Subject: Small air cylinder with a rod that does not turn

Hello,

We build carton-packing machines. The pusher plates on our small air cylinders slowly turn with the rod and knock the cartons askew. We need a double-acting mini pneumatic cylinder to ISO 6432 (10 bar series), stroke 50 mm, +1.5/0, whose rod cannot turn. We would take 10,000 a year.

At 6 bar it must push with at least 230 N and pull with at least 190 N. It carries a plate of up to 0.8 kg at up to 0.8 m/s and must not stop metal on metal. The plate's weight hangs on the rod end, and off-centre cartons twist the rod by up to 0.2 N m. Free turn may be 1 degree either way at most. It must hold 15 bar on test.

It has to fit what we have:
- Bracket: a 5 mm plate with a single hole of 22.1 to 22.5 mm, for an M22x1.5 nose 22 mm long. The same bracket sometimes goes on the tail.
- Tail: 8 mm pin between cheeks 16 mm apart, 12 mm behind the rear shoulder.
- Rod end: M10x1.25, 22 mm long. Retracted, its inner end is 28 mm from the mounting face and 154 mm from the pin.
- Ports: G1/8, both on one side, at right angles to the pin.
- Reed switches on bands for bodies of 25 to 30 mm.

Cylinders stand side by side at 45 mm pitch. Some ride on a carriage, so 350 g with nuts is the limit. The halls are at 0 to 50 °C with cardboard dust. The air is filtered and unoiled, and nobody will grease the cylinder. Our fitters must be able to change a leaking rod seal with the cylinder in its bracket.

We understand you have a general machine and press shop, with outside suppliers for castings, forgings, mouldings, powder parts, coatings and catalogue items.

Regards,
Machine design, packing lines

**Design reasoning**

## What the machine does to the cylinder

ISO 6432 and the customer's bracket fix both ends. With 154 mm from pin to rod shoulder, 28 mm of standout and 12 mm of pivot room, 114 mm are left between the covers' shoulders. Bore, rod section, body joint and everything inside are mine to choose.

The load cases are:

- **Pressure:** 10 bar on a 25 mm bore gives 491 N. The 15 bar test puts up to 736 N on a cover.
- **End of stroke:** the plate and about 0.11 kg of moving parts carry 0.5 x 0.91 x 0.8² = 0.29 J. I design for 0.4 J at 10 bar. I estimate 2.5 kN in the rod and up to 3 kN at the bumper, both still to be tested.
- **Side load:** 8 N at the rod end, 94 mm ahead of the guide's middle when extended. The piston's bearing is 43 mm behind it, so it carries 18 N and the guide 26 N.
- **Twist:** 0.2 N m.

## Three choices that set the layout

| Question | Option | Working | Verdict |
|---|---|---|---|
| Bore | 20 mm | 0.6 MPa x 314 mm² = 188 N before friction | short of 230 N |
| | 25 mm | 0.6 x 491 = 295 N | chosen |
| Stopping the turn | guide rod beside the cylinder | needs a second hole in the bracket | ruled out |
| | square rod | must be 10 across flats to carry M10, so about 13.5 over rounded corners; the seal's seat grows to about 19.2, under a thread root of 20.2 | 0.5 mm of nose wall |
| | hexagonal rod | 10 across flats, 11.3 over corners; seat 17 | 1.6 mm of nose wall; chosen |
| Closing the body | tube screwed to covers | a 1 mm pitch thread takes 0.6 of the 0.95 mm wall | too thin |
| | tie rods | they run where the switch bands go | ruled out |
| | tube ends rolled into grooves | thin wall, no fasteners | chosen |

The price of the rolled joint is a body that cannot be opened again, so the rod seal has to come out through the nose.

## How little the rod may turn

The hexagon touches its guide near the ends of its flats, 2.4 mm from each flat's middle. With 0.04 mm of play across the flats, the rod turns 0.02 / 2.4 rad, about 0.5 degrees each way. With rod and guide at their limits, and no closing of the guide as it is pressed in, the play is 0.075 mm and the turn about 0.9 degrees.

That play is too fine for ordinary bar. The hexagon is bought precision-drawn to 10 ±0.01. The guide is oil-filled sintered bronze, sized to 10.055. It closes to 10.04 on a mandrel as it is pressed into the front cover, 15.06 in 15 H7. Twist passes through this press fit, which needs only 200 / 7.5 = 27 N of grip.

## A seal that comes out through the nose

Ahead of the guide, the nose holds a moulded seal with a wiper lip, a washer and an internal retaining ring. The ring is the inverted type, whose lugs point outward. While it is squeezed through the 17 mm bore, lugs 2.1 mm high leave 12.8 mm clear over a rod of 11.3 mm. The groove has a 30 degree ramp behind it, so a new seal is not cut on its edge.

## The piston stack and the 50 mm

Piston and magnet holder sit on an 8 mm stem, with the magnet between them, and a thin M8x1 nut clamps piston and holder against the hexagon's shoulder. Stack and covers leave 114 - 2 x 22.7 - 18 = 50.6 mm of travel. I estimate the scatter of lengths at ±0.6 mm at worst.

- The seal's groove leaves a 2.2 mm flange in front, where the front bumper bears, and 1 mm behind.
- An acetal wear ring of 24.8 mm keeps the 24.2 mm aluminium discs off the tube.
- A polyurethane bumper at each end has slots in both faces. Without them, air returning a seated piston would act only inside the cover's 16.6 mm pocket mouth: 0.6 x (216 - 86) = 78 N of the 243 N pull.
- The magnet's rim is 1.45 mm from the tube's outside. Stainless tube and aluminium discs let its field through.

## Covers light enough for the carriage

The two covers hold about 35 cm³: 95 g in aluminium, 275 g in steel. Steel would put the cylinder well over 350 g. Each head is 30 mm square with corners turned to 33.6 mm. That leaves flats 15.1 mm wide for the 15 mm seat of a G1/8 fitting.

## Pieces, materials and processes

| Piece | Material | Process | What it asks of the shape |
|---|---|---|---|
| Tube | stainless 304 | drawn tube sawn and chamfered, ends rolled at assembly | thin ductile wall, sloping groove flank |
| Front and rear cover | 6061-T6, anodised | sawn from square extrusion, turned from both ends, ports drilled in a jig; rear eye milled | guide and seal seats in one chucking |
| Piston rod | stainless 303 | drawn hexagon, ends turned and threaded, polished | one section between the ends |
| Piston, magnet holder | 6061-T6 | turned from bar, parted off | open grooves |
| Rod guide | sintered bronze | pressed, sintered, sized, ground outside, oil-filled | one section, chamfers with a land |
| Rod seal | NBR | compression moulded | parting off the sealing edges |
| Seal washer | stainless 304 | blanked and pierced | web over 1.5 thicknesses |
| Wear ring | acetal | injection moulded | even wall |
| Bumpers (2) | polyurethane | compression moulded | slots open along the pull |

Bought: O-rings, piston seal, bonded ferrite magnet, pivot bush, retaining ring, three thin nuts and label.

## Order of assembly

1. Press the guide into the front cover, a flat facing the port, and the bush into the tail. Fit the tube O-rings.
2. Fit seal, bumper and glued magnet to the piston; fit wear ring and bumper to the holder.
3. Stack piston, stem O-ring and holder on the rod. Tighten the nut to 8 N m on thread lock.
4. Grease, slide the tube over the piston, add both covers, line up the ports and roll the tube ends.
5. Fit rod seal, washer and ring from the front, then label and loose nuts. Test for leaks, stroke and turn.

## Check against the brief

| Target | Verdict |
|---|---|
| Push 230 N, pull 190 N at 6 bar | 295 and 243 N from pressure; about 264 and 216 N after friction, to be tested |
| Stroke 50, +1.5/0 | 50.6 at bumper contact, 50.0 to 51.2 with estimated scatter; to be tested at 10 bar, which squeezes the bumpers and adds a little |
| Turn within 1 degree | met when new: 0.9 at the limits. Open in service: from there about 0.01 mm of wear uses up the degree, so the plug's limit must be set from measured wear |
| Twist 0.2 N m, side load 8 N | to be tested: rod sized for 0.25 N m and 10 N, but the guide's grip and wear need proof, and so do the rolled joints, which also carry the twist when the cylinder hangs on its tail |
| 0.8 kg at 0.8 m/s, no metal stop | to be tested |
| 15 bar | to be tested; tube hoop stress 1.5 x 25 / 1.9 = 20 MPa |
| Bracket, pin, rod end, ports | bracket, pin and ports met: nose at most 22.04 in a hole of 22.1, eye at most 15.95 between cheeks 16 apart, bush 8 H9 12 mm behind the shoulder, both G1/8 on one side and square to the pin. Rod end open: a neck takes the last 4.5 mm of the rod end's thread and leaves 17.5 of 22; ask the customer whether the fork screws on further, and shorten the neck if so |
| Switch bands 25 to 30 mm | met: tube 26.9; switching to be tested |
| 45 mm pitch | met with the ports facing out of the row: widest over the mounting nut's corners, 37 |
| 350 g with nuts | met: 315 |
| 0 to 50 °C, dust, no greasing | to be tested; greased for life, oil in both bushes |
| Seal change in the bracket | to be tried; check the ring's lug height with its supplier |
| 10,000 a year | not shown: machine hours and suppliers' capacity have to be worked out |

Weak spots still open:

- **Rod shoulder on the piston.** It bears on 28 mm². The nut's 8 / (0.2 x 0.008) = 5 kN plus a full 2.5 kN blow gives 265 MPa, close to the alloy's yield of about 275. Blow and nut friction are both estimates, so this is not enough: before release the piston needs a hard steel washer under the shoulder, let into the hub's end so that the bead still keeps the bumper and the rod's standout stays 28 mm.
- **Rolled joints.** A 3 kN blow at the end away from the mounting passes through them. The tube sees about 42 MPa there, but the roll's resistance to opening must be proved by pulling samples.
- **Hexagon play.** It depends on bar, sizing punch and mandrel together. Bar is gauged on receipt, and each guide is tried with a plug before the tube is rolled.

design.py (build123d, millimetres) builds the pieces and their assembly, and ends with product, the parts list, where each made piece names the folder of its shop programs. Its other words: bodies: what moves as one, the first standing still; joins: how the copies of a body hold; joints: a tree, each at 0 in the pose drawn; holds_by: the pair that keeps a setting, or hand, or load; flexible: thin and springy; stops: copies that meet at the end of a range; order: each copy with the way it comes from, and how far; show: about six seconds of the product at work; stands: false if it is held, hung or bolted down; mounted: what a wall, door or bench holds; set: formed after fitting; comes_out: pulls right out; yearly: how many are made in a year; spec: the ratings, loads, sizes and flows of such a product; fills: oil, gas, sand, potting or vacuum in a vessel, not drawn; tolerances: datums, sizes and fits that matter, by piece.

FILE: design.py
"""Double-acting mini air cylinder, ISO 6432, bore 25, stroke 50, with a hexagonal rod that cannot turn."""
from math import radians, tan

from build123d import *


BORE, STROKE = 25, 50
ROD_STANDOUT = 28  # ISO 6432 WF: shoulder of the rod to mounting face, retracted
PIVOT_LENGTH = 104 + STROKE  # ISO 6432 XC: shoulder of the rod to pivot, retracted
PIVOT_ROOM = 12  # ISO 6432 L: pivot to rear shoulder, for the cheeks of a clevis
BODY_L = PIVOT_LENGTH - ROD_STANDOUT - PIVOT_ROOM  # between the covers' shoulders
AXIS_Z = 17
EDGE = 0.3  # broken edges
DRILL_POINT = 118

# Both covers: z = 0 is the shoulder, head and spigot lie above it, the threaded boss below
HEAD_AF, HEAD_D, HEAD_L = 30, 33.6, 15  # square, with turned corners; a flat holds the seat of 15 that G1/8 asks
BOSS_D, BOSS_PITCH = 22, 1.5  # ISO 6432 mounting thread M22x1.5
BOSS_PLAIN, BOSS_CHAMFER = 3, 1  # the plain length centres the bracket
PORT_D, PORT_PITCH, PORT_CORE = 9.73, 0.907, 8.8  # ISO 228 G1/8
PORT_Z, PORT_MOUTH = HEAD_L / 2, 10.2
PORT_THREAD_L = 9
DIMPLE_D, DIMPLE_DEPTH = 3, 1
SPIGOT_D, SPIGOT_L, SPIGOT_LEAD = BORE - 0.05, 7.7, 0.6
CRIMP_D, CRIMP_L, CRIMP_SLOPE = 23.2, 2.3, 1.2  # the groove that the tube is rolled into
CORD = 1.5  # of all O-rings
TUBE_ORING_D, ORING_GROOVE_D, ORING_GROOVE_W, ORING_LAND = 22, 22.6, 2, 1
POCKET_D = 16  # room for the piston's hubs
COVER_L = HEAD_L + SPIGOT_L
ORING_GROOVE_Z = HEAD_L + CRIMP_L + CRIMP_SLOPE + ORING_LAND

# Front cover
NOSE_L, SEAL_SEAT_D, MOUTH_D = 22, 17, 18
SEAL_SEAT_L, SEAL_LEAD_ANGLE = 9.5, 30  # the seal is led in at the mouth and again behind the ring's groove
RING_GROOVE_D, RING_GROOVE_W, RING_LAND = 17.8, 1.1, 2.2  # DIN 472 groove for a bore of 17
GUIDE_SEAT_D, GUIDE_L, GUIDE_LEAD_L = 15, 12, 1.1
ROD_PASSAGE_D, FRONT_POCKET_L = 13, 2.5
RING_Z, GUIDE_Z = RING_LAND - NOSE_L, SEAL_SEAT_L - NOSE_L

# Rear cover
TAIL_L, EYE_W = PIVOT_ROOM + 11, 15.9  # ISO 6432 EW: 16 d13
PIN_D, BUSH_D, BUSH_L = 8, 10, 15  # ISO 6432 CD: pin 8 in H9
BUSH_TIGHT, BUSH_CLOSES = 0.03, 0.04  # sold s7 outside and E7 inside; pressed into H7, its bore closes to H9
REAR_POCKET_L, AIRWAY_D = 9, 6

# Tube
TUBE_D = 26.9  # the nearest stock size, left as drawn
TUBE_L, ROLL_R = BODY_L - 2 * HEAD_L, 0.5
TUBE_WALL = (TUBE_D - BORE) / 2
TUBE_LEAD, TUBE_LEAD_L = 0.4, 1.1  # 20 degree lead-in for the seals
LABEL_L, LABEL_W, LABEL_T, LABEL_R, LABEL_X = 25, 14, 0.1, 1, 59

# Rod
ROD_AF, ROD_CORNER = 10, 0.8  # ISO 691 spanner 10
TIP_D, TIP_PITCH, TIP_L, TIP_CHAMFER = 10, 1.25, 22, 0.8  # ISO 6432 rod end M10x1.25
NECK_D, NECK_L = 8, 3.5
CONE_D, CONE_L = 9.6, 1.8  # leads the seal onto the hexagon
ROD_BLANK_D = 11.6  # clears the hexagon's corners
STEM_D, STEM_PLAY = 8, 0.03
STUD_PITCH, STUD_L, STUD_CHAMFER = 1, 5.5, 0.7  # M8x1 on the stem's end

# Guide, rod seal (NBR, 80 Shore A) and its retainers
GUIDE_D, GUIDE_PLAY = GUIDE_SEAT_D + 0.06, 0.055  # pressed in on a sizing mandrel, it closes to 0.04 of play
GUIDE_LAND, GUIDE_CHAMFER = 0.15, 0.4
SEAL_L, SEAL_HEEL, SEAL_GRIP, LIP_T, LIP_LEAD = 5, 3, 0.35, 0.8, 0.5
SEAL_RELIEF, SEAL_TIGHT = 0.6, 0.1  # the heel stays clear of the rod under pressure
WIPER_GRIP, WIPER_L, WIPER_ROOT_D, WIPER_TIP_D = 0.4, 2, 13.5, 11.5
WASHER_D, WASHER_BORE, WASHER_T = 16.8, 13.7, 0.76
RING_T, RING_W, RING_HOLE_D = 1, 2.1, 1.3  # inverted circlip JV 17: its lugs point outward
RING_GAP, RING_HOLE_SPREAD = 30, 50  # degrees

# Piston group
PISTON_D, PISTON_L, HOLDER_L = 24.2, 6, 4.8
HUB_D, BEAD_D, BEAD_L, BEAD_LEAD = 13, 14.4, 1, 0.6
PISTON_GROOVE_D, PISTON_GROOVE_W = 18, 2.8
PISTON_FLANGE = 2.2  # ahead of the seal's groove, where the front bumper bears
PISTON_SEAL_W, PISTON_SEAL_GRIP = 2.3, 0.3
MAGNET_D, MAGNET_BORE, MAGNET_L, MAGNET_PLAY = 24, 15, 3, 0.2
STEM_RECESS_D = 10.4  # for the O-ring on the stem
WEAR_D, WEAR_GROOVE_D, WEAR_W, WEAR_PLAY, WEAR_GAP = BORE - 0.2, 22.4, 3, 0.2, 1.5
BUMPER_D, BUMPER_T, BUMPER_GRIP = 22, 2, 0.1  # polyurethane, 90 Shore A
VENT_W, VENT_DEPTH, VENTS = 4, 0.8, 3  # let air past a seated bumper
HUB_L = BUMPER_T + BEAD_L
PISTON_SEAL_Z = PISTON_FLANGE + PISTON_GROOVE_W / 2
MAGNET_SEAT_D, MAGNET_SEAT_L = MAGNET_BORE - MAGNET_PLAY, MAGNET_L + MAGNET_PLAY
STACK_L = HUB_L + PISTON_L + MAGNET_SEAT_L + HOLDER_L + HUB_L
TRAVEL = BODY_L - 2 * COVER_L - (STACK_L - 2 * BEAD_L)  # 50.6: ISO 6432 allows the stroke +1.5/0

# Thin nuts (DIN 439, ISO 4035): across flats, thickness, thread
MOUNTING_NUT, ROD_NUT, PISTON_NUT = (32, 11, BOSS_D), (17, 5, TIP_D), (13, 4, STEM_D)

# Places along the product, from the mounting face, with the rod extended
TIP_X = -(TIP_L + ROD_STANDOUT + TRAVEL)
PISTON_X = COVER_L + BUMPER_T
HOLDER_X = PISTON_X + PISTON_L + MAGNET_SEAT_L + HOLDER_L
WASHER_X = RING_Z + RING_T
MOUNTING_NUT_X, ROD_NUT_X = -18, TIP_X + 7
MOUNTING_NUT_TURN, ROD_NUT_TURN = 7, 35

# Along the rod, from its tip
HEX_END = PISTON_X - HUB_L - TIP_X
STUD_START = HEX_END + STACK_L - 3 * STUD_PITCH  # the thread runs out inside the holder, so the nut can clamp
ROD_L = HEX_END + STACK_L + STUD_L
NUT_SEAT = TIP_L + CONE_L * (TIP_D - CONE_D) / (ROD_BLANK_D - CONE_D)  # where the rod nut meets the cone


def half_section(points):
    """A face in the XZ plane from (diameter, z) points, to be revolved."""
    with BuildSketch(Plane.XZ) as section:
        with BuildLine():
            Polyline([(d / 2, z) for d, z in points], close=True)
        make_face()
    return section.sketch


def rod_section(gap=0):
    """The rod's hexagon with its rounded corners, larger by gap on each side."""
    with BuildSketch() as section:
        RegularPolygon(ROD_AF / 2 + gap, 6, major_radius=False, rotation=30)
        fillet(section.vertices(), ROD_CORNER + gap)
    return section.sketch


def point_length(d):
    return d / 2 / tan(radians(DRILL_POINT / 2))


def drilled(d, depth):
    """Half section of a blind hole that goes down from z = 0."""
    return half_section([(0, 0), (d, 0), (d, -depth), (0, -depth - point_length(d))])


def ring_groove(d, z, width):
    """Cuts a groove down to diameter d in the piece that is being built."""
    revolve(half_section([(d, z), (HEAD_D, z), (HEAD_D, z + width), (d, z + width)]), Axis.Z, mode=Mode.SUBTRACT)


def boss_outline(length):
    return [(BOSS_D - 2 * BOSS_CHAMFER, -length), (BOSS_D, -length + BOSS_CHAMFER), (BOSS_D, 0), (HEAD_D - 2 * EDGE, 0), (HEAD_D, EDGE)]


SPIGOT_OUTLINE = [(SPIGOT_D - SPIGOT_LEAD, COVER_L), (SPIGOT_D, COVER_L - SPIGOT_LEAD),
                  (SPIGOT_D, HEAD_L + CRIMP_L + CRIMP_SLOPE), (CRIMP_D, HEAD_L + CRIMP_L), (CRIMP_D, HEAD_L),
                  (HEAD_D - 2 * EDGE, HEAD_L), (HEAD_D, HEAD_L - EDGE)]


def cover_body(boss_l, port_side, thread_l, pocket_l):
    """What both covers share: boss, head with four flats, spigot, pocket, port and index dimple."""
    with BuildPart() as cover:
        revolve(half_section([(0, -boss_l), *boss_outline(boss_l), *SPIGOT_OUTLINE[::-1], (0, COVER_L)]), Axis.Z)
        Box(HEAD_AF, HEAD_AF, 2 * (COVER_L + boss_l), mode=Mode.INTERSECT)
        ring_groove(ORING_GROOVE_D, ORING_GROOVE_Z, ORING_GROOVE_W)
        with Locations((0, 0, COVER_L)):
            CounterSinkHole(POCKET_D / 2, POCKET_D / 2 + EDGE, pocket_l, 90)
        port = Plane((port_side * HEAD_AF / 2, 0, PORT_Z), z_dir=(port_side, 0, 0))
        with Locations(port):
            CounterSinkHole(PORT_D / 2, PORT_MOUTH / 2, thread_l, 90)
        dimple = Plane((0, HEAD_AF / 2, PORT_Z), z_dir=(0, 1, 0))
        for face, d, depth in (port, PORT_CORE, HEAD_AF / 2), (dimple, DIMPLE_D, DIMPLE_DEPTH):
            revolve(face * drilled(d, depth), Axis(face.origin, face.z_dir), mode=Mode.SUBTRACT)
    return cover.part


def seal_lead(d, z):
    """A cone that narrows from diameter d at z to the seal's seat."""
    return [(d, z), (SEAL_SEAT_D, z + (d - SEAL_SEAT_D) / 2 / tan(radians(SEAL_LEAD_ANGLE)))]


NOSE_BORE = [*seal_lead(MOUTH_D, -NOSE_L), (SEAL_SEAT_D, GUIDE_Z), (GUIDE_SEAT_D + 2 * EDGE, GUIDE_Z),
             (GUIDE_SEAT_D, GUIDE_Z + GUIDE_LEAD_L), (GUIDE_SEAT_D, GUIDE_Z + GUIDE_L), (ROD_PASSAGE_D, GUIDE_Z + GUIDE_L)]
GROOVE_RAMP = seal_lead(RING_GROOVE_D, RING_Z + RING_GROOVE_W)


def make_front_cover():
    with BuildPart() as cover:
        add(cover_body(NOSE_L, -1, HEAD_AF / 2, FRONT_POCKET_L))  # the port is tapped through
        revolve(half_section([(0, -NOSE_L), *NOSE_BORE, (ROD_PASSAGE_D, COVER_L), (0, COVER_L)]), Axis.Z, mode=Mode.SUBTRACT)
        revolve(half_section([(SEAL_SEAT_D, RING_Z), (RING_GROOVE_D, RING_Z), *GROOVE_RAMP]), Axis.Z, mode=Mode.SUBTRACT)
    return cover.part


def make_rear_cover():
    with BuildPart() as cover:
        add(cover_body(TAIL_L, 1, PORT_THREAD_L, REAR_POCKET_L))
        revolve(Pos(0, 0, COVER_L) * drilled(AIRWAY_D, COVER_L - PORT_Z), Axis.Z, mode=Mode.SUBTRACT)
        with BuildSketch():
            Rectangle(HEAD_AF, HEAD_AF)
            Rectangle(HEAD_AF, EYE_W, mode=Mode.SUBTRACT)
        extrude(amount=-TAIL_L, mode=Mode.SUBTRACT)
        with Locations(Plane((0, EYE_W / 2, -PIVOT_ROOM), z_dir=(0, 1, 0))):
            CounterSinkHole(BUSH_D / 2, BUSH_D / 2 + EDGE, EYE_W, 90)
    return cover.part


def make_tube():
    """As it is after both ends are rolled into the covers' grooves; z = 0 is its middle."""
    end = TUBE_L / 2
    neck = end - CRIMP_L
    with BuildPart() as tube:
        with BuildSketch(Plane.XZ):
            with BuildLine():
                inside = FilletPolyline((BORE / 2, 0), (BORE / 2, neck - CRIMP_SLOPE), (CRIMP_D / 2, neck),
                                        (CRIMP_D / 2, end - TUBE_LEAD_L), radius=ROLL_R)
                outside = FilletPolyline((TUBE_D / 2, 0), (TUBE_D / 2, neck - CRIMP_SLOPE + EDGE),
                                         (CRIMP_D / 2 + TUBE_WALL, neck + EDGE), (CRIMP_D / 2 + TUBE_WALL, end), radius=2 * ROLL_R)
                Line(inside @ 0, outside @ 0)
                Polyline(inside @ 1, (CRIMP_D / 2 + TUBE_LEAD, end), outside @ 1)
            make_face()
            mirror(about=Plane.XZ)
        revolve(axis=Axis.Z)
    return tube.part


TIP_OUTLINE = [(TIP_D - 2 * TIP_CHAMFER, 0), (TIP_D, TIP_CHAMFER), (TIP_D, TIP_L - NECK_L - (TIP_D - NECK_D) / 2),
               (NECK_D, TIP_L - NECK_L), (NECK_D, TIP_L), (CONE_D, TIP_L), (ROD_BLANK_D, TIP_L + CONE_L)]
STEM_OUTLINE = [(STEM_D - 2 * STUD_CHAMFER, ROD_L), (STEM_D, ROD_L - STUD_CHAMFER), (STEM_D, STUD_START),
                (STEM_D - STEM_PLAY, STUD_START - EDGE), (STEM_D - STEM_PLAY, HEX_END), (ROD_BLANK_D, HEX_END)]


def make_piston_rod():
    with BuildPart() as rod:
        extrude(rod_section(), ROD_L)
        revolve(half_section([(0, 0), *TIP_OUTLINE, *STEM_OUTLINE[::-1], (0, ROD_L)]), Axis.Z, mode=Mode.INTERSECT)
    return rod.part


def make_rod_guide(d=GUIDE_D, gap=GUIDE_PLAY / 2):
    """Chamfered inside and outside, alike at both ends; each chamfer ends in a land for the punch."""
    land_d, land_gap = GUIDE_D - 2 * GUIDE_LAND, GUIDE_PLAY / 2 + GUIDE_LAND
    half = [(0, 0), (land_d - 2 * EDGE, 0), (land_d, GUIDE_CHAMFER), (d, GUIDE_CHAMFER), (d, GUIDE_L / 2), (0, GUIDE_L / 2)]
    with BuildPart() as guide:
        revolve(half_section(half), Axis.Z)
        extrude(rod_section(gap), GUIDE_L, mode=Mode.SUBTRACT)
        loft([rod_section(land_gap + EDGE), Pos(0, 0, GUIDE_CHAMFER) * rod_section(land_gap)], mode=Mode.SUBTRACT)
        mirror(about=Plane.XY.offset(GUIDE_L / 2))
    return guide.part


def make_rod_seal():
    """A cup that opens toward the air; below its heel (z = 0) a free wiper lip stands out through the washer. Drawn free."""
    heel_d, lip_d = SEAL_SEAT_D + SEAL_TIGHT, SEAL_SEAT_D + 2 * SEAL_GRIP
    lip_z = SEAL_L - LIP_LEAD
    outside = [(0, -WIPER_L), (WIPER_TIP_D, -WIPER_L), (WIPER_ROOT_D, 0), (heel_d, 0), (heel_d, SEAL_HEEL),
               (lip_d, lip_z), (heel_d, SEAL_L), (0, SEAL_L)]
    opening = [(-WIPER_GRIP, -WIPER_L), (SEAL_RELIEF, 0), (SEAL_RELIEF, SEAL_HEEL), (-SEAL_GRIP, lip_z), (0, SEAL_L)]
    with BuildPart() as hollow:
        with Locations((0, 0, SEAL_HEEL)):
            Cone(heel_d / 2 - LIP_T, lip_d / 2 - LIP_T, SEAL_L - SEAL_HEEL, align=(Align.CENTER, Align.CENTER, Align.MIN))
        loft([Pos(0, 0, SEAL_HEEL) * rod_section(SEAL_RELIEF + LIP_T), Pos(0, 0, SEAL_L) * rod_section(LIP_T - SEAL_GRIP)],
             mode=Mode.SUBTRACT)
    with BuildPart() as seal:
        revolve(half_section(outside), Axis.Z)
        loft([Pos(0, 0, z) * rod_section(gap) for gap, z in opening], ruled=True, mode=Mode.SUBTRACT)
        add(hollow.part, mode=Mode.SUBTRACT)
    return seal.part


def flat_ring(d, bore, thickness):
    with BuildPart() as ring:
        with BuildSketch():
            Circle(d / 2)
            Circle(bore / 2, mode=Mode.SUBTRACT)
        extrude(amount=thickness)
    return ring.part


def make_seal_washer():
    return flat_ring(WASHER_D, WASHER_BORE, WASHER_T)


def make_retaining_ring():
    # As it sits in its groove, at the height of its lugs all round, where the bought ring's outer edge tapers
    with BuildPart() as ring:
        with BuildSketch():
            Circle(RING_GROOVE_D / 2)
            Circle(RING_GROOVE_D / 2 - RING_W, mode=Mode.SUBTRACT)
            half_gap = RING_GROOVE_D * tan(radians(RING_GAP / 2))
            Polygon((0, 0), (-half_gap, -RING_GROOVE_D), (half_gap, -RING_GROOVE_D), align=None, mode=Mode.SUBTRACT)
            with PolarLocations((RING_GROOVE_D - RING_W) / 2, 2, -90 - RING_HOLE_SPREAD / 2, RING_HOLE_SPREAD, endpoint=True):
                Circle(RING_HOLE_D / 2, mode=Mode.SUBTRACT)
        extrude(amount=RING_T)
    return ring.part


def disc_outline(length):
    """Piston and holder from the hub's end on: a bead that keeps the bumper, then the disc from z = 0."""
    return [(BEAD_D - 2 * BEAD_LEAD, -HUB_L), (BEAD_D, -HUB_L + BEAD_LEAD), (BEAD_D, 0),
            (PISTON_D - 2 * EDGE, 0), (PISTON_D, EDGE), (PISTON_D, length - EDGE), (PISTON_D - 2 * EDGE, length)]


def disc(length, groove_d, groove_w, groove_middle):
    with BuildPart() as body:
        revolve(half_section([(0, -HUB_L), *disc_outline(length), (0, length)]), Axis.Z)
        with Locations(Plane.YX.offset(HUB_L)):
            CounterSinkHole(STEM_D / 2, STEM_D / 2 + EDGE, HUB_L + length, 90)
        ring_groove(HUB_D, -BUMPER_T, BUMPER_T)
        ring_groove(groove_d, groove_middle - groove_w / 2, groove_w)
    return body.part


def make_piston():
    with BuildPart() as piston:
        add(disc(PISTON_L, PISTON_GROOVE_D, PISTON_GROOVE_W, PISTON_SEAL_Z))
        with Locations((0, 0, PISTON_L)):
            add(flat_ring(MAGNET_SEAT_D, STEM_D, MAGNET_SEAT_L))
        with Locations((0, 0, PISTON_L + MAGNET_SEAT_L)):
            CounterSinkHole(STEM_RECESS_D / 2, STEM_RECESS_D / 2 + EDGE, ORING_GROOVE_W, 90)
    return piston.part


def make_magnet_holder():
    return disc(HOLDER_L, WEAR_GROOVE_D, WEAR_W + WEAR_PLAY, HOLDER_L / 2)


def make_wear_ring():
    with BuildPart() as ring:
        add(flat_ring(WEAR_D, WEAR_GROOVE_D, WEAR_W))
        with Locations((0, WEAR_D / 2, WEAR_W / 2)):
            Box(WEAR_GAP, WEAR_D / 2, WEAR_W, mode=Mode.SUBTRACT)
    return ring.part


def make_bumper():
    """Vented alike on both faces, so it fits either way round; drawn free."""
    with BuildPart() as bumper:
        add(flat_ring(BUMPER_D, HUB_D - 2 * BUMPER_GRIP, BUMPER_T))
        for z, start in (0, 0), (BUMPER_T, 180 / VENTS):
            with Locations((0, 0, z)), PolarLocations(BUMPER_D / 2, VENTS, start):
                Box(BUMPER_D - HUB_D + VENT_W, VENT_W, 2 * VENT_DEPTH, mode=Mode.SUBTRACT)
    return bumper.part


def make_piston_seal():
    """Two-way pneumatic piston seal 25x18x2.3; drawn free."""
    # Solid, where the bought seal has a thin, springy web between its two beads
    with BuildPart() as seal:
        with BuildSketch(Plane.XZ), Locations(((BORE + PISTON_GROOVE_D) / 4, 0)):
            SlotOverall((BORE - PISTON_GROOVE_D) / 2 + 2 * PISTON_SEAL_GRIP, PISTON_SEAL_W)
        revolve(axis=Axis.Z)
    return seal.part


def make_magnet():
    return flat_ring(MAGNET_D, MAGNET_BORE, MAGNET_L)


def make_pivot_bush():
    return flat_ring(BUSH_D + BUSH_TIGHT, PIN_D + BUSH_CLOSES, BUSH_L)


def make_o_ring(bore):
    with BuildPart() as ring:
        Torus((bore + CORD) / 2, CORD / 2)
    return ring.part


def make_nut(af, thickness, thread):
    face_d, corner_d, mouth_d = 0.95 * af, 1.2 * af, 1.08 * thread
    drop, sink = (step / 2 * tan(radians(30)) for step in (corner_d - face_d, mouth_d - thread))
    with BuildPart() as nut:
        with BuildSketch():
            RegularPolygon(af / 2, 6, major_radius=False)
        extrude(amount=thickness)
        revolve(half_section([(thread, sink), (mouth_d, 0), (face_d, 0), (corner_d, drop), (corner_d, thickness - drop),
                              (face_d, thickness), (mouth_d, thickness), (thread, thickness - sink)]), Axis.Z, mode=Mode.INTERSECT)
    return nut.part


def make_label():
    with BuildPart() as label:
        add(Pos(0, 0, -LABEL_L / 2) * flat_ring(TUBE_D + 2 * LABEL_T, TUBE_D, LABEL_L))
        with BuildSketch(Plane.YZ):
            RectangleRounded(LABEL_W, LABEL_L, LABEL_R)
        extrude(amount=-TUBE_D, mode=Mode.INTERSECT)
    return label.part


def on_axis(x, turn=0, flip=False):
    """Lays a piece's z axis along the cylinder, with its y axis up."""
    return Pos(x, 0, AXIS_Z) * Plane.YZ.location * Rot(0, 180 if flip else 0, turn)


if __name__ == "__main__":
    tube_o_ring, bumper = make_o_ring(TUBE_ORING_D), make_bumper()
    o_ring_x = ORING_GROOVE_Z + ORING_GROOVE_W / 2
    assembly = Compound(children=[
        on_axis(BODY_L / 2) * make_tube(),  # Tube-1
        on_axis(0) * make_front_cover(),  # Front cover-1
        on_axis(BODY_L, flip=True) * make_rear_cover(),  # Rear cover-1
        *[on_axis(x) * tube_o_ring for x in (o_ring_x, BODY_L - o_ring_x)],  # Tube O-ring
        Pos(BODY_L + PIVOT_ROOM, 0, AXIS_Z - BUSH_L / 2) * make_pivot_bush(),  # Pivot bush-1
        on_axis(GUIDE_Z) * make_rod_guide(),  # Rod guide-1
        on_axis(WASHER_X + WASHER_T) * make_rod_seal(),  # Rod seal-1
        on_axis(WASHER_X) * make_seal_washer(),  # Seal washer-1
        on_axis(RING_Z) * make_retaining_ring(),  # Retaining ring-1
        on_axis(MOUNTING_NUT_X, MOUNTING_NUT_TURN) * make_nut(*MOUNTING_NUT),  # Mounting nut-1
        on_axis(LABEL_X) * make_label(),  # Label-1
        on_axis(TIP_X) * make_piston_rod(),  # Piston rod-1
        on_axis(ROD_NUT_X, ROD_NUT_TURN) * make_nut(*ROD_NUT),  # Rod nut-1
        on_axis(PISTON_X) * make_piston(),  # Piston-1
        on_axis(PISTON_X + PISTON_SEAL_Z) * make_piston_seal(),  # Piston seal-1
        on_axis(PISTON_X + PISTON_L + MAGNET_SEAT_L - ORING_GROOVE_W / 2) * make_o_ring(STEM_D),  # Piston O-ring-1
        on_axis(PISTON_X + PISTON_L) * make_magnet(),  # Magnet-1
        on_axis(HOLDER_X, flip=True) * make_magnet_holder(),  # Magnet holder-1
        on_axis(HOLDER_X - (HOLDER_L + WEAR_W) / 2) * make_wear_ring(),  # Wear ring-1
        *[on_axis(x) * bumper for x in (PISTON_X - BUMPER_T, HOLDER_X)],  # Bumper
        on_axis(HOLDER_X + HUB_L) * make_nut(*PISTON_NUT),  # Piston nut, thread lock-1
    ])

FRONT, REAR = [-1, 0, 0], [1, 0, 0]
PORT_Y = -HEAD_AF / 2
GENERAL = "ISO 2768-mK"
BUMPER_MIDDLE = (HUB_D + BUMPER_D) / 2


def thread(male, d, pitch, start, end):
    return {"male": male, "d": d, "pitch": pitch, "from": [0, 0, start], "to": [0, 0, end]}


def round_fit(d, z, size, **more):
    return {"at": [0, d / 2, z], "size": size, **more}


def face_at(d, z, place):
    return {"at": [0, d / 2, z], "place": place}


def flats(af, z, place, **more):
    """The six flats of a hexagon, each placed from the axis."""
    return [{"at": list(Vector(af / 2, 0, z).rotate(Axis.Z, angle)), "place": place, **more} for angle in range(0, 360, 60)]


def cover_tolerances(*features):
    """From shoulder and spigot; all sizes hold after anodising."""
    spigot_z = ORING_GROOVE_Z - ORING_LAND / 2
    return {"general": GENERAL, "datums": [[(BOSS_D + HEAD_AF) / 4, 0, 0], [0, SPIGOT_D / 2, spigot_z]],
            "features": [round_fit(SPIGOT_D, spigot_z, "h8"), round_fit(ORING_GROOVE_D, ORING_GROOVE_Z + ORING_GROOVE_W / 2, "h9", ra=0.8),
                         {"at": [BOSS_D / 2, 0, -BOSS_PLAIN / 2], "size": "js10"},
                         face_at(TUBE_D, HEAD_L, 0.05), face_at(BUMPER_D, COVER_L, 0.05), *features]}


def disc_tolerances(*features):
    """From the bumper's seat and the bore."""
    return {"general": GENERAL, "datums": [[0, BUMPER_MIDDLE / 2, 0], [0, STEM_D / 2, 0]],
            "features": [round_fit(STEM_D, 0, "H7"), round_fit(PISTON_D, 2 * EDGE, "h11"), *features]}


def turns(face, start, end, pitch):
    """A nut's range in degrees: its inner face runs from start to end."""
    return [360 * (x - face) / pitch for x in (start, end)]


MOUNT_RANGE = turns(MOUNTING_NUT_X + MOUNTING_NUT[1], -NOSE_L, -BOSS_PLAIN, BOSS_PITCH)
# The rod nut is tightened against the user's fork, on full thread; on the cone it only comes to rest
LOCK_RANGE = turns(ROD_NUT_X + ROD_NUT[1], TIP_X, TIP_X + NUT_SEAT, TIP_PITCH)

product = {
    "name": "ISO 6432 mini pneumatic cylinder 25 x 50, double acting, non-rotating rod",
    "yearly": 10000,
    "pieces": {
        "Tube": {"folder": "tube", "material": "stainless steel 304", "finish": "stainless steel", "set": True},
        "Front cover": {"folder": "front_cover", "material": "aluminium 6061-T6", "finish": "anodised aluminium"},
        "Rear cover": {"folder": "rear_cover", "material": "aluminium 6061-T6", "finish": "anodised aluminium"},
        "Piston rod": {"folder": "piston_rod", "material": "stainless steel 303", "finish": "polished stainless steel",
                       "threads": [thread(True, TIP_D, TIP_PITCH, 0, TIP_L - NECK_L),
                                   thread(True, STEM_D, STUD_PITCH, ROD_L, STUD_START)]},
        "Piston": {"folder": "piston", "material": "aluminium 6061-T6", "finish": "aluminium"},
        "Magnet holder": {"folder": "magnet_holder", "material": "aluminium 6061-T6", "finish": "aluminium"},
        "Rod guide": {"folder": "rod_guide", "material": "sintered bronze", "finish": "bronze"},
        "Rod seal": {"folder": "rod_seal", "material": "rubber NBR", "finish": "black rubber"},
        "Seal washer": {"folder": "seal_washer", "material": "stainless steel 304", "finish": "stainless steel"},
        "Wear ring": {"folder": "wear_ring", "material": "acetal (POM)", "finish": "white plastic", "flexible": True},
        "Bumper": {"folder": "bumper", "material": "rubber PU", "finish": "#d9a441 rubber"},
        "Tube O-ring": {"bought": "ORING 22x1.5", "material": "rubber NBR"},
        "Piston O-ring": {"bought": "ORING 8x1.5", "material": "rubber NBR"},
        "Piston seal": {"bought": "two-way pneumatic piston seal 25x18x2.3, NBR", "material": "rubber NBR", "finish": "black rubber"},
        # Ferrite powder bonded in plastic, not fired
        "Magnet": {"bought": "bonded ferrite ring magnet 24x15x3", "material": "ferrite magnet", "finish": "dark grey plastic", "grams": 3},
        "Pivot bush": {"bought": "oiled sintered bronze bush ISO 2795, 8 E7 x 10 s7 x 15", "material": "sintered bronze", "finish": "bronze"},
        "Retaining ring": {"bought": "inverted internal circlip JV 17x1, phosphated", "material": "spring steel",
                           "finish": "blackened steel", "flexible": True},
        "Mounting nut": {"bought": "DIN 439 thin nut M22x1.5, nickel plated", "material": "steel", "finish": "nickel",
                         "threads": [thread(False, BOSS_D, BOSS_PITCH, 0, MOUNTING_NUT[1])]},
        "Rod nut": {"bought": "DIN 439 thin nut M10x1.25, nickel plated", "material": "steel", "finish": "nickel",
                    "threads": [thread(False, TIP_D, TIP_PITCH, 0, ROD_NUT[1])]},
        "Piston nut, thread lock": {"bought": "ISO4035 M8x1"},
        "Label": {"bought": "blank self-adhesive polyester label 25x15", "material": "PET", "finish": "white plastic"},
    },
    "bodies": {
        "barrel": ["Tube-1", "Front cover-1", "Rear cover-1"],
        "rod": ["Piston rod-1", "Piston-1", "Piston seal-1", "Piston O-ring-1", "Magnet-1", "Magnet holder-1",
                "Wear ring-1", "Bumper-1", "Bumper-2", "Piston nut, thread lock-1"],
        "mounting nut": ["Mounting nut-1"],
        "rod nut": ["Rod nut-1"],
    },
    "joins": [
        ["Tube-1", "Front cover-1", "crimp"], ["Tube-1", "Rear cover-1", "crimp"],
        ["Rod guide-1", "Front cover-1", "press"], ["Pivot bush-1", "Rear cover-1", "press"],
        ["Rod seal-1", "Front cover-1", "press"],
        ["Retaining ring-1", "Front cover-1", "snap"], ["Wear ring-1", "Magnet holder-1", "snap"],
        ["Bumper-1", "Piston-1", "snap"], ["Bumper-2", "Magnet holder-1", "snap"],  # stretched over the hubs' beads
        ["Piston nut, thread lock-1", "Piston rod-1", "glue"],  # high-strength anaerobic thread lock
        ["Magnet-1", "Piston-1", "glue"], ["Label-1", "Tube-1", "glue"],
    ],
    "joints": [{"name": "retract", "type": "slide", "on": "barrel", "moves": "rod", "at": [0, 0, AXIS_Z], "axis": REAR,
                "range": [0, TRAVEL], "holds_by": "load"},
               {"name": "mount", "type": "screw", "on": "barrel", "moves": "mounting nut", "at": [0, 0, AXIS_Z], "axis": REAR,
                "pitch": BOSS_PITCH, "range": MOUNT_RANGE, "comes_out": True},
               {"name": "lock", "type": "screw", "on": "rod", "moves": "rod nut", "at": [0, 0, AXIS_Z], "axis": REAR,
                "pitch": TIP_PITCH, "range": LOCK_RANGE, "comes_out": True}],
    "stops": [{"joint": "retract", "at": 0, "between": ["Bumper-1", "Front cover-1"]},
              {"joint": "retract", "at": TRAVEL, "between": ["Bumper-2", "Rear cover-1"]},
              {"joint": "lock", "at": LOCK_RANGE[1], "between": ["Rod nut-1", "Piston rod-1"]}],
    "order": [
        {"group": "front", "steps": [
            {"put": ["Front cover-1"]},
            # On a hexagonal sizing mandrel, in a fixture that holds the head: a flat faces the port within 1 degree
            {"put": ["Rod guide-1"], "from": FRONT, "travel": 25},
            {"put": ["Tube O-ring-1"], "from": REAR, "travel": 8}]},
        {"group": "rear", "steps": [
            {"put": ["Rear cover-1"]},
            {"put": ["Pivot bush-1"], "from": [0, 0, 1], "travel": 25},  # on a sizing mandrel 8 m5
            {"put": ["Tube O-ring-2"], "from": FRONT, "travel": 8}]},
        {"group": "piston", "steps": [
            {"put": ["Piston-1"]},
            {"put": ["Piston seal-1"], "from": REAR, "travel": 10},
            {"put": ["Bumper-1"], "from": FRONT, "travel": 6},
            {"put": ["Magnet-1"], "from": REAR, "travel": 6}]},  # on a bead of adhesive
        {"group": "holder", "steps": [
            {"put": ["Magnet holder-1"]},
            {"put": ["Wear ring-1"], "from": FRONT, "travel": 8},
            {"put": ["Bumper-2"], "from": REAR, "travel": 6}]},
        {"group": "rod", "steps": [
            {"put": ["Piston rod-1"]},
            {"put": ["@piston"], "from": REAR, "travel": 30},
            {"put": ["Piston O-ring-1"], "from": REAR, "travel": 20},
            {"put": ["@holder"], "from": REAR, "travel": 20},
            {"put": ["Piston nut, thread lock-1"], "from": REAR, "travel": 10}]},  # on thread lock, to 8 N m
        {"put": ["@rod"]},  # piston seal, wear ring and rod are greased
        {"put": ["Tube-1"], "from": REAR, "travel": 40},  # greased, straight as yet; a tapered sleeve closes the piston seal
        {"put": ["@front"], "from": FRONT, "travel": 130},
        {"put": ["@rear"], "from": REAR, "travel": 15},  # then both ends of the tube are rolled
        {"put": ["Rod seal-1"], "from": FRONT, "travel": 90},  # greased between its lips, over a thread protector
        {"put": ["Seal washer-1"], "from": FRONT, "travel": 90},
        {"put": ["Retaining ring-1"], "from": FRONT, "travel": 90},
        {"put": ["Label-1"], "from": [0, -1, 0], "travel": 15},
        {"put": ["Mounting nut-1"], "from": FRONT, "travel": 100},
        {"put": ["Rod nut-1"], "from": FRONT, "travel": 15},
    ],
    "fills": [{"in": "Tube-1", "of": "lithium soap grease", "litres": 0.0005},  # for life, on bore, seals and rod
              {"in": "Rod guide-1", "of": "mineral oil", "litres": 0.0002}],  # in its pores, drawn in under vacuum
    "show": [{"move": {"retract": TRAVEL}, "seconds": 1.5}, {"move": {"retract": 0}, "seconds": 1.5},
             {"move": {"retract": TRAVEL}, "seconds": 1.5}, {"move": {"retract": 0}, "seconds": 1.5}],
    "tolerances": {
        "Tube": {"general": GENERAL, "features": [round_fit(BORE, 0, "H9", ra=0.2),
                                                  *[face_at(CRIMP_D + 3 * TUBE_LEAD, end * TUBE_L / 2, 0.05) for end in (1, -1)]]},
        "Front cover": cover_tolerances(round_fit(GUIDE_SEAT_D, GUIDE_Z + GUIDE_L / 2, "H7", position=0.05),
                                        round_fit(SEAL_SEAT_D, GUIDE_Z - SEAL_L / 2, "H9", ra=0.8),
                                        round_fit(RING_GROOVE_D, RING_Z + RING_T / 2, "H11")),
        "Rear cover": cover_tolerances({"at": [BUSH_D / 2, 0, -PIVOT_ROOM], "size": "H7"},
                                       *[{"at": [0, side * EYE_W / 2, PIN_D - PIVOT_ROOM], "place": 0.025} for side in (1, -1)]),
        "Piston rod": {"general": GENERAL, "datums": [[0, (STEM_D + ROD_AF) / 4, HEX_END], [0, (STEM_D - STEM_PLAY) / 2, HEX_END + HUB_L]],
                       "features": [*flats(ROD_AF, ROD_L / 2, 0.005, ra=0.2), round_fit(STEM_D - STEM_PLAY, HEX_END + HUB_L, "h8", ra=0.8)]},
        "Rod guide": {"general": GENERAL, "datums": [[0, GUIDE_D / 2, GUIDE_L / 2]],
                      "features": [round_fit(GUIDE_D, GUIDE_L / 2, "h7"), *flats(ROD_AF + GUIDE_PLAY, GUIDE_L / 2, 0.005)]},
        "Piston": disc_tolerances(round_fit(PISTON_GROOVE_D, PISTON_SEAL_Z, "h9", ra=0.8),
                                  round_fit(STEM_RECESS_D, PISTON_L + MAGNET_SEAT_L - CORD / 2, "H9", ra=0.8),
                                  face_at(HUB_D, PISTON_L + MAGNET_SEAT_L, 0.05)),
        "Magnet holder": disc_tolerances(round_fit(WEAR_GROOVE_D, HOLDER_L / 2, "h9", position=0.05), face_at(HUB_D, HOLDER_L, 0.05)),
        "Wear ring": {"general": GENERAL, "features": [{"at": [WEAR_D / 2, 0, WEAR_W / 2], "size": [-0.1, 0.05]},
                                                       {"at": [WEAR_GROOVE_D / 2, 0, WEAR_W / 2], "size": [-0.05, 0.1]}]},
        "Bumper": {"general": GENERAL, "datums": [[0, BUMPER_MIDDLE / 2, 0]], "features": [face_at(BUMPER_MIDDLE, BUMPER_T, 0.1)]},
    },
    "stands": False,
    "mounted": ["Front cover-1"],  # in the user's bracket, once the mounting nut is run up against it
    "spec": {
        "size": [BODY_L + TAIL_L - TIP_X, None, None],
        "grams": 315,  # with both loose nuts
        "celsius": [-10, 60],
        "mates": [["Front cover-1", "mini cylinder 25"],
                  ["Rear cover-1", "mini cylinder 25", [BODY_L, 0, AXIS_Z], FRONT],
                  ["Piston rod-1", "rod thread M10x1.25"],
                  ["Front cover-1", "G1/8 port", [PORT_Z, PORT_Y, AXIS_Z], [0, -1, 0]],
                  ["Rear cover-1", "G1/8 port", [BODY_L - PORT_Z, PORT_Y, AXIS_Z], [0, -1, 0]]],
        "work": [{"drive": "retract", "by": "fluid", "out": "retract", "travel": TRAVEL, "newtons": 216, "rated": 243},  # pull at 6 bar
                 {"drive": "retract", "by": "fluid", "out": "retract", "travel": -TRAVEL, "newtons": 264, "rated": 295}],  # push
        "loads": [{"in": "Tube-1", "bar": 10}, {"joint": "retract", "newtons": 491},
                  {"on": "Piston rod-1", "newtons": 2500, "way": FRONT, "at": [TIP_X, 0, AXIS_Z]},  # 0.4 J on the bumper, at 10 bar
                  {"joint": "retract", "newton_metres": 0.25},  # the most that may twist the rod
                  {"on": "Piston rod-1", "newtons": 10, "way": [0, 0, -1], "at": [TIP_X, 0, AXIS_Z]}],
        "flows": [{"of": "air", "bar": 10, "in": [BODY_L - PORT_Z, PORT_Y + 2, AXIS_Z], "out": [BODY_L / 2 + 15, 0, AXIS_Z], "bore": 4},
                  {"of": "air", "bar": 10, "in": [PORT_Z, PORT_Y + 2, AXIS_Z], "out": [COVER_L + 10, -9, AXIS_Z],
                   "open": {"retract": STROKE / 2}, "bore": 3}],
    },
}
